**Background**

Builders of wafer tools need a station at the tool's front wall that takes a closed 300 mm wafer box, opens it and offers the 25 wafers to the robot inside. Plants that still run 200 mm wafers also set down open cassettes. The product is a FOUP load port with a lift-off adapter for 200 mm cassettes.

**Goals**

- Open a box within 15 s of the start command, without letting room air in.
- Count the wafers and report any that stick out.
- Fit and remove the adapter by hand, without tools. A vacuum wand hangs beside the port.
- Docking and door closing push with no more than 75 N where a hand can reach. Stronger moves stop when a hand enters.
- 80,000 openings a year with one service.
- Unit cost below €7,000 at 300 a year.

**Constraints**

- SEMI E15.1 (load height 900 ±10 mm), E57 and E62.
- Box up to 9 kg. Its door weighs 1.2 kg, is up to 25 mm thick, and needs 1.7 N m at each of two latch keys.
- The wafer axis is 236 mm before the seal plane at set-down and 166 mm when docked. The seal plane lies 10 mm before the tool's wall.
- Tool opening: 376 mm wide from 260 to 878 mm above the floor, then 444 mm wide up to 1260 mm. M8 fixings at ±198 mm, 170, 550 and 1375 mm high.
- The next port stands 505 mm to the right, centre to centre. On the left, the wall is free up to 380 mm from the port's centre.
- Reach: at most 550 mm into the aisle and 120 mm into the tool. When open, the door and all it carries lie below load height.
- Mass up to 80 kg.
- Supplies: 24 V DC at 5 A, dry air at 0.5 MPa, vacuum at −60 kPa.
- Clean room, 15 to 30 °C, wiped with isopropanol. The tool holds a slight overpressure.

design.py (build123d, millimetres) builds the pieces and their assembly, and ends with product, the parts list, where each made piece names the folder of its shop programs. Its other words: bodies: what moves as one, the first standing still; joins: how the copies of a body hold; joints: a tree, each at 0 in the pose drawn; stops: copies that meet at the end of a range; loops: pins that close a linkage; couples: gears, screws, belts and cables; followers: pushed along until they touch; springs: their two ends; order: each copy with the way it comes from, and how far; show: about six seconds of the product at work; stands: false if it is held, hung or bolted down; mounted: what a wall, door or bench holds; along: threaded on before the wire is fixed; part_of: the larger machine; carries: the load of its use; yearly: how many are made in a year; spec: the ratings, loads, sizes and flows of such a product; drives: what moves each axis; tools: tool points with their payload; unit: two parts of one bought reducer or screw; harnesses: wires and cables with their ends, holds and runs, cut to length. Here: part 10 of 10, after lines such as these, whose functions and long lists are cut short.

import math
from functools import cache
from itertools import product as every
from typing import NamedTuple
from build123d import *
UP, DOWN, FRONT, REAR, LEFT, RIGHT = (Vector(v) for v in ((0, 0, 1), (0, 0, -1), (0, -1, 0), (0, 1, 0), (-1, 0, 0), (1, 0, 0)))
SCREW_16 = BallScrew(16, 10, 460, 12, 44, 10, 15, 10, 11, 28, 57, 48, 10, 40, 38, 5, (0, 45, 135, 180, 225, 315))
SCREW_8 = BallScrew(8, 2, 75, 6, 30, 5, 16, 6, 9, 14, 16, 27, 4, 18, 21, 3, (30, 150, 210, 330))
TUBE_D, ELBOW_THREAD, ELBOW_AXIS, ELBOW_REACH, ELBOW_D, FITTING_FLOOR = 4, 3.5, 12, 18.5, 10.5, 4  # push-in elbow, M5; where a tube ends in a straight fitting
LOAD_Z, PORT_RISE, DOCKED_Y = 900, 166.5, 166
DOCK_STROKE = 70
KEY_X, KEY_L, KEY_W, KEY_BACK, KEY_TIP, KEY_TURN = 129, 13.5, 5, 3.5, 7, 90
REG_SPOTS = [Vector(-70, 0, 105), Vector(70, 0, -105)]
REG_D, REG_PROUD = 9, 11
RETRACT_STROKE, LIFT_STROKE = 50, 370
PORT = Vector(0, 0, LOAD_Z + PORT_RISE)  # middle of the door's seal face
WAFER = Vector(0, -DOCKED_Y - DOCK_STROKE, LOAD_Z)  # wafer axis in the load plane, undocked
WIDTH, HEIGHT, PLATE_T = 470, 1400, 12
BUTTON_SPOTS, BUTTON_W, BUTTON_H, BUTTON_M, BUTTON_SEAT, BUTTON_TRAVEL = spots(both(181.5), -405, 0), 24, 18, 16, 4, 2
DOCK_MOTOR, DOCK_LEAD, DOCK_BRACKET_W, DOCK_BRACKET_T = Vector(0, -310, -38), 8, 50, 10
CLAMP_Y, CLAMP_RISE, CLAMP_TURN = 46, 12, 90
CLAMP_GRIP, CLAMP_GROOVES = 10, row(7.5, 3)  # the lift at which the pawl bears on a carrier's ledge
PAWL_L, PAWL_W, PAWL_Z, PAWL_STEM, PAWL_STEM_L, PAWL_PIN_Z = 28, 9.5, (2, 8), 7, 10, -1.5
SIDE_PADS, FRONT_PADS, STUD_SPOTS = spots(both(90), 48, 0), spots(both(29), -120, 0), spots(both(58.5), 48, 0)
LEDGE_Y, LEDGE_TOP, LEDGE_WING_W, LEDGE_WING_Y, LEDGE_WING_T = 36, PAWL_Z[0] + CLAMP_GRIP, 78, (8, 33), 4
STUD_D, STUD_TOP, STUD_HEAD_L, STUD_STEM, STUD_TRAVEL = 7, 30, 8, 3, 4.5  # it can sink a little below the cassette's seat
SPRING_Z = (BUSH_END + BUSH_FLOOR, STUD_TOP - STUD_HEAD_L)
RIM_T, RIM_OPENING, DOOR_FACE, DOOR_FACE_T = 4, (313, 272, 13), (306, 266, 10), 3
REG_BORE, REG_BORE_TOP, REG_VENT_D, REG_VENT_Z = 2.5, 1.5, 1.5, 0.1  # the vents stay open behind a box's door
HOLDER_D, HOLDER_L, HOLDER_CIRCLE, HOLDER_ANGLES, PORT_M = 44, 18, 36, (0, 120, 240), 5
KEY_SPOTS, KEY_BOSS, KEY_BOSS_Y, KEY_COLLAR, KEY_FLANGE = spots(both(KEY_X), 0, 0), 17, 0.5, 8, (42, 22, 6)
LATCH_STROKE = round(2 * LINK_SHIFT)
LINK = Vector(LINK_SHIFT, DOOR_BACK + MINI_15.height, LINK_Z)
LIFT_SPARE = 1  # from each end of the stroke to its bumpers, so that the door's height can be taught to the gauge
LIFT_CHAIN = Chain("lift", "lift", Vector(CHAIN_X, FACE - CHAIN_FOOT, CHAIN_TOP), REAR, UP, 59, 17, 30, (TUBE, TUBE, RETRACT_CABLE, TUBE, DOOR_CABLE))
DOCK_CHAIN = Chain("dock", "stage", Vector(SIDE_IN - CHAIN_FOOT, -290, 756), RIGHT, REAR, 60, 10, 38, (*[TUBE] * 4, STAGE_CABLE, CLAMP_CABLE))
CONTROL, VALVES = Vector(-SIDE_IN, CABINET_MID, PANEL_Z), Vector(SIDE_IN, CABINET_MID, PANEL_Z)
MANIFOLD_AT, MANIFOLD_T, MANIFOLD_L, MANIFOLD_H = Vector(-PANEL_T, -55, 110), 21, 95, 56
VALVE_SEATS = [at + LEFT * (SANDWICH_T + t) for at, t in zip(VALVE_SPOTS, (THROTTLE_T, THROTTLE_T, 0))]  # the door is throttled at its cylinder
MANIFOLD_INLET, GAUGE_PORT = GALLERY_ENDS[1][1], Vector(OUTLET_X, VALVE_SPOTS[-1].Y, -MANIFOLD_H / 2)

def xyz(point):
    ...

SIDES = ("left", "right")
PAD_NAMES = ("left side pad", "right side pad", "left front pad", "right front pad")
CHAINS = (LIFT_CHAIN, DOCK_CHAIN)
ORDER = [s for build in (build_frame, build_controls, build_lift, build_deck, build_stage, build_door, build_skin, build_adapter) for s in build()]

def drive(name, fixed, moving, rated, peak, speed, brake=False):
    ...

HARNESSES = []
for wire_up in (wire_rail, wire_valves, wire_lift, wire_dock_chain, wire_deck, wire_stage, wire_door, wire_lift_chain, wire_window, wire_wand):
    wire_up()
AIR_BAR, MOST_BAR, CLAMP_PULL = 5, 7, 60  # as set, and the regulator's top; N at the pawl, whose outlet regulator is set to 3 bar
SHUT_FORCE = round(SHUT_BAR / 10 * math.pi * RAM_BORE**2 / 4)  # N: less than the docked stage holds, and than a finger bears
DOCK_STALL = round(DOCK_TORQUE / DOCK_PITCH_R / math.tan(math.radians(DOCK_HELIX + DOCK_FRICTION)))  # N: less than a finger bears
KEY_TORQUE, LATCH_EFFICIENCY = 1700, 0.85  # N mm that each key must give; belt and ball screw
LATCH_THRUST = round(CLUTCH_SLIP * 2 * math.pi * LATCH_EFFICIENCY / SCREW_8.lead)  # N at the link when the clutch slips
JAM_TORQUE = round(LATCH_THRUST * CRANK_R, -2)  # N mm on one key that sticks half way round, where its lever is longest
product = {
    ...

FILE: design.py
    "stops": [{"joint": name, "at": at, "between": pair} for name, at, *pair in (
        ("retract", 0, "Slide plate-1", "Bumper-1"),
        ("retract", RETRACT_STROKE, "Slide plate-1", "Bumper-3"),
        ("dock", 0, "Dock beam-1", "Bumper-6"),
        ("dock", DOCK_STROKE, "Clamp cylinder-1", "Bumper-5"),
        ("latch", -LATCH_STROKE, "Key link-1", "Bumper-7"),
        ("latch", 0, "Key link-1", "Bumper-8"),
        ("lift", -LIFT_STROKE - LIFT_SPARE, "Lift plate-1", "Lift bumper-1"),
        ("lift", LIFT_SPARE, "Lift plate-1", "Lift bumper-2"),
        *[(f"{side} stud", -STUD_TRAVEL, f"Cassette stud-{n}", f"Stud bush-{n}") for n, side in enumerate(SIDES, 1)])],
    "loops": [
        *[{"between": ["link", f"{side} key"], "at": xyz(PORT + LINK + at), "axis": xyz(REAR), "type": "slot", "along": xyz(UP)} for side, at in zip(SIDES, KEY_SPOTS)],
        *[{"between": [chain.names[-1], chain.body], "at": xyz(chain.pins()[-2]), "axis": xyz(-chain.side)} for chain in CHAINS],
    ],
    "couples": [
        {"follows": "dock screw", "drive": "dock", "ratio": -360 / DOCK_LEAD, "between": ["Dock screw-1", "Dock nut-1"], "unit": True},
        {"follows": "lift screw", "drive": "lift", "ratio": -360 / SCREW_16.lead, "between": ["Lift screw-1", "Lift nut-1"], "unit": True},
        {"follows": "latch screw", "drive": "latch", "ratio": -360 / SCREW_8.lead, "between": ["Latch screw-1", "Latch nut-1"], "unit": True},
        {"follows": "latch rotor", "drive": "latch screw", "between": ["Clutch pulley-1", "Pulley-1"], "belt": "Belt-1"},
    ],
    "followers": [
        *[{"joint": f"{pad} plunger", "between": [f"Switch plunger-{n}", f"{name}-{k}"], "toward": 1}
          for n, (pad, (name, k)) in enumerate(zip(PAD_NAMES, every(("Sensor pad", "Front pad"), (1, 2))), 1)],
        *[{"joint": f"{side} stud plunger", "between": [f"Switch plunger-{len(PAD_NAMES) + n}", f"Cassette stud-{n}"], "toward": 1} for n, side in enumerate(SIDES, 1)],
    ],
    "springs": [{"copy": f"Stud spring-{n}", "from": ["adapter", xyz(WAFER + at + UP * SPRING_Z[0])], "to": [f"{side} stud", xyz(WAFER + at + UP * SPRING_Z[1])]}
                for n, (side, at) in enumerate(zip(SIDES, STUD_SPOTS), 1)],
    "drives": [
        drive("dock", "Dock motor case", "Dock screw", 35, DOCK_STALL, 30),  # 225 rpm; rails, chain, cups and a full box take 20 N
        drive("clamp lift", "Clamp cylinder", "Clamp piston", CLAMP_PULL, 63, 40),  # down, and up at 2 bar
        drive("clamp turn", "Clamp piston", "Clamp rod", 0.5, 0.6, 180),
        drive("lift", "Lift motor case", "Lift motor shaft", 250, 480, 100, brake=True),  # 0.44 N m at 600 rpm, where the motor has 0.6; 0.85 N m as it starts
        drive("retract", "Retract cylinder", "Retract rod", 59, SHUT_FORCE, 80),  # opening at 2.5 bar, and shutting
        drive("latch", "Latch motor case", "Latch motor shaft", LATCH_THRUST, LATCH_THRUST, 20),  # at 600 rpm the motor has 0.09 N m, more than the clutch passes
        drive("fan", "Fan frame", "Fan impeller", 0.003, 0.006, 21600),
    ],
    "tools": [
        {"on": "Stage-1", "at": xyz(WAFER + UP * PORT_RISE), "payload_kg": 9},  # a full box
        {"on": "Door face-1", "at": xyz(PORT + FRONT * 10), "payload_kg": 1.2},  # its door
    ],
    "carries": [{"on": [f"Kinematic pin-{n}" for n in (1, 2, 3)], "newtons": 90}],
    "harnesses": [harness.listed() for harness in HARNESSES],
    "order": ORDER,
    "show": [
        {"move": {"clamp lift": CLAMP_RISE, "right button": -BUTTON_TRAVEL}, "seconds": 0.3},
        {"move": {"clamp turn": CLAMP_TURN, "right button": 0}, "seconds": 0.5},
        {"move": {"clamp lift": CLAMP_GRIP}, "seconds": 0.2},
        *[{"move": DOCK_CHAIN.rolled(stroke), "seconds": 0.07, "steady": True} for stroke in range(2, DOCK_STROKE + 1, 2)],
        {"move": {"latch": -LATCH_STROKE}, "seconds": 1.4},
        {"move": {"retract": RETRACT_STROKE}, "seconds": 0.7},
        *[{"move": LIFT_CHAIN.rolled(-stroke), "seconds": 0.07, "steady": True} for stroke in range(10, LIFT_STROKE + 1, 10)],
    ],
    "stands": False,  # it is bolted to the tool's wall; the feet only level it
    "mounted": ["Upright-1"],
    "part_of": "wafer tool's front end",
    "spec": {
        "size": [None, None, HEIGHT],
        "grams": 65000,
        "wafer": 300,
        "volts": 24,
        "watts": 75,
        "bar": AIR_BAR,
        "range_c": [15, 30],
        "flows": [  # the cups' vacuum, then the manifold's supply to each valve; the cups' 0.6 bar lie below the room's pressure
            *[{"of": "air", "bar": 0.6, "in": xyz(PORT + at + Vector(REG_D / 2 - 1, -REG_VENT_Z, 0)), "out": xyz(PORT + at + REAR * (RIM_T + HOLDER_L + ELBOW_AXIS)), "bore": 1.2} for at in REG_SPOTS],
            *[{"of": "air", "bar": AIR_BAR, "in": xyz(VALVES + MANIFOLD_AT + MANIFOLD_INLET), "out": xyz(VALVES + MANIFOLD_AT + at), "bore": 2} for at in VALVE_SEATS]],
        "work": [{"drive": "latch", "by": "motor", "out": f"{side} key", "travel": KEY_TURN, "newtons": KEY_TORQUE, "rated": LATCH_THRUST / len(SIDES)} for side in SIDES],  # the keys share one drive's thrust
        "loads": [
            {"in": "Valve manifold-1", "bar": MOST_BAR},
            {"on": "Clamp ledge-1", "newtons": CLAMP_PULL, "way": xyz(DOWN), "at": xyz(WAFER + Vector(0, (LEDGE_Y + CLAMP_Y - PAWL_L / 2) / 2, LEDGE_TOP))},
            {"joint": "left key", "newton_metres": JAM_TORQUE / 1000}],  # both keys are alike
        "mates": [["Stage-1", "load port", xyz(WAFER), xyz(UP)], ["Door rim-1", "port door", xyz(PORT), xyz(FRONT)]],
    },
}
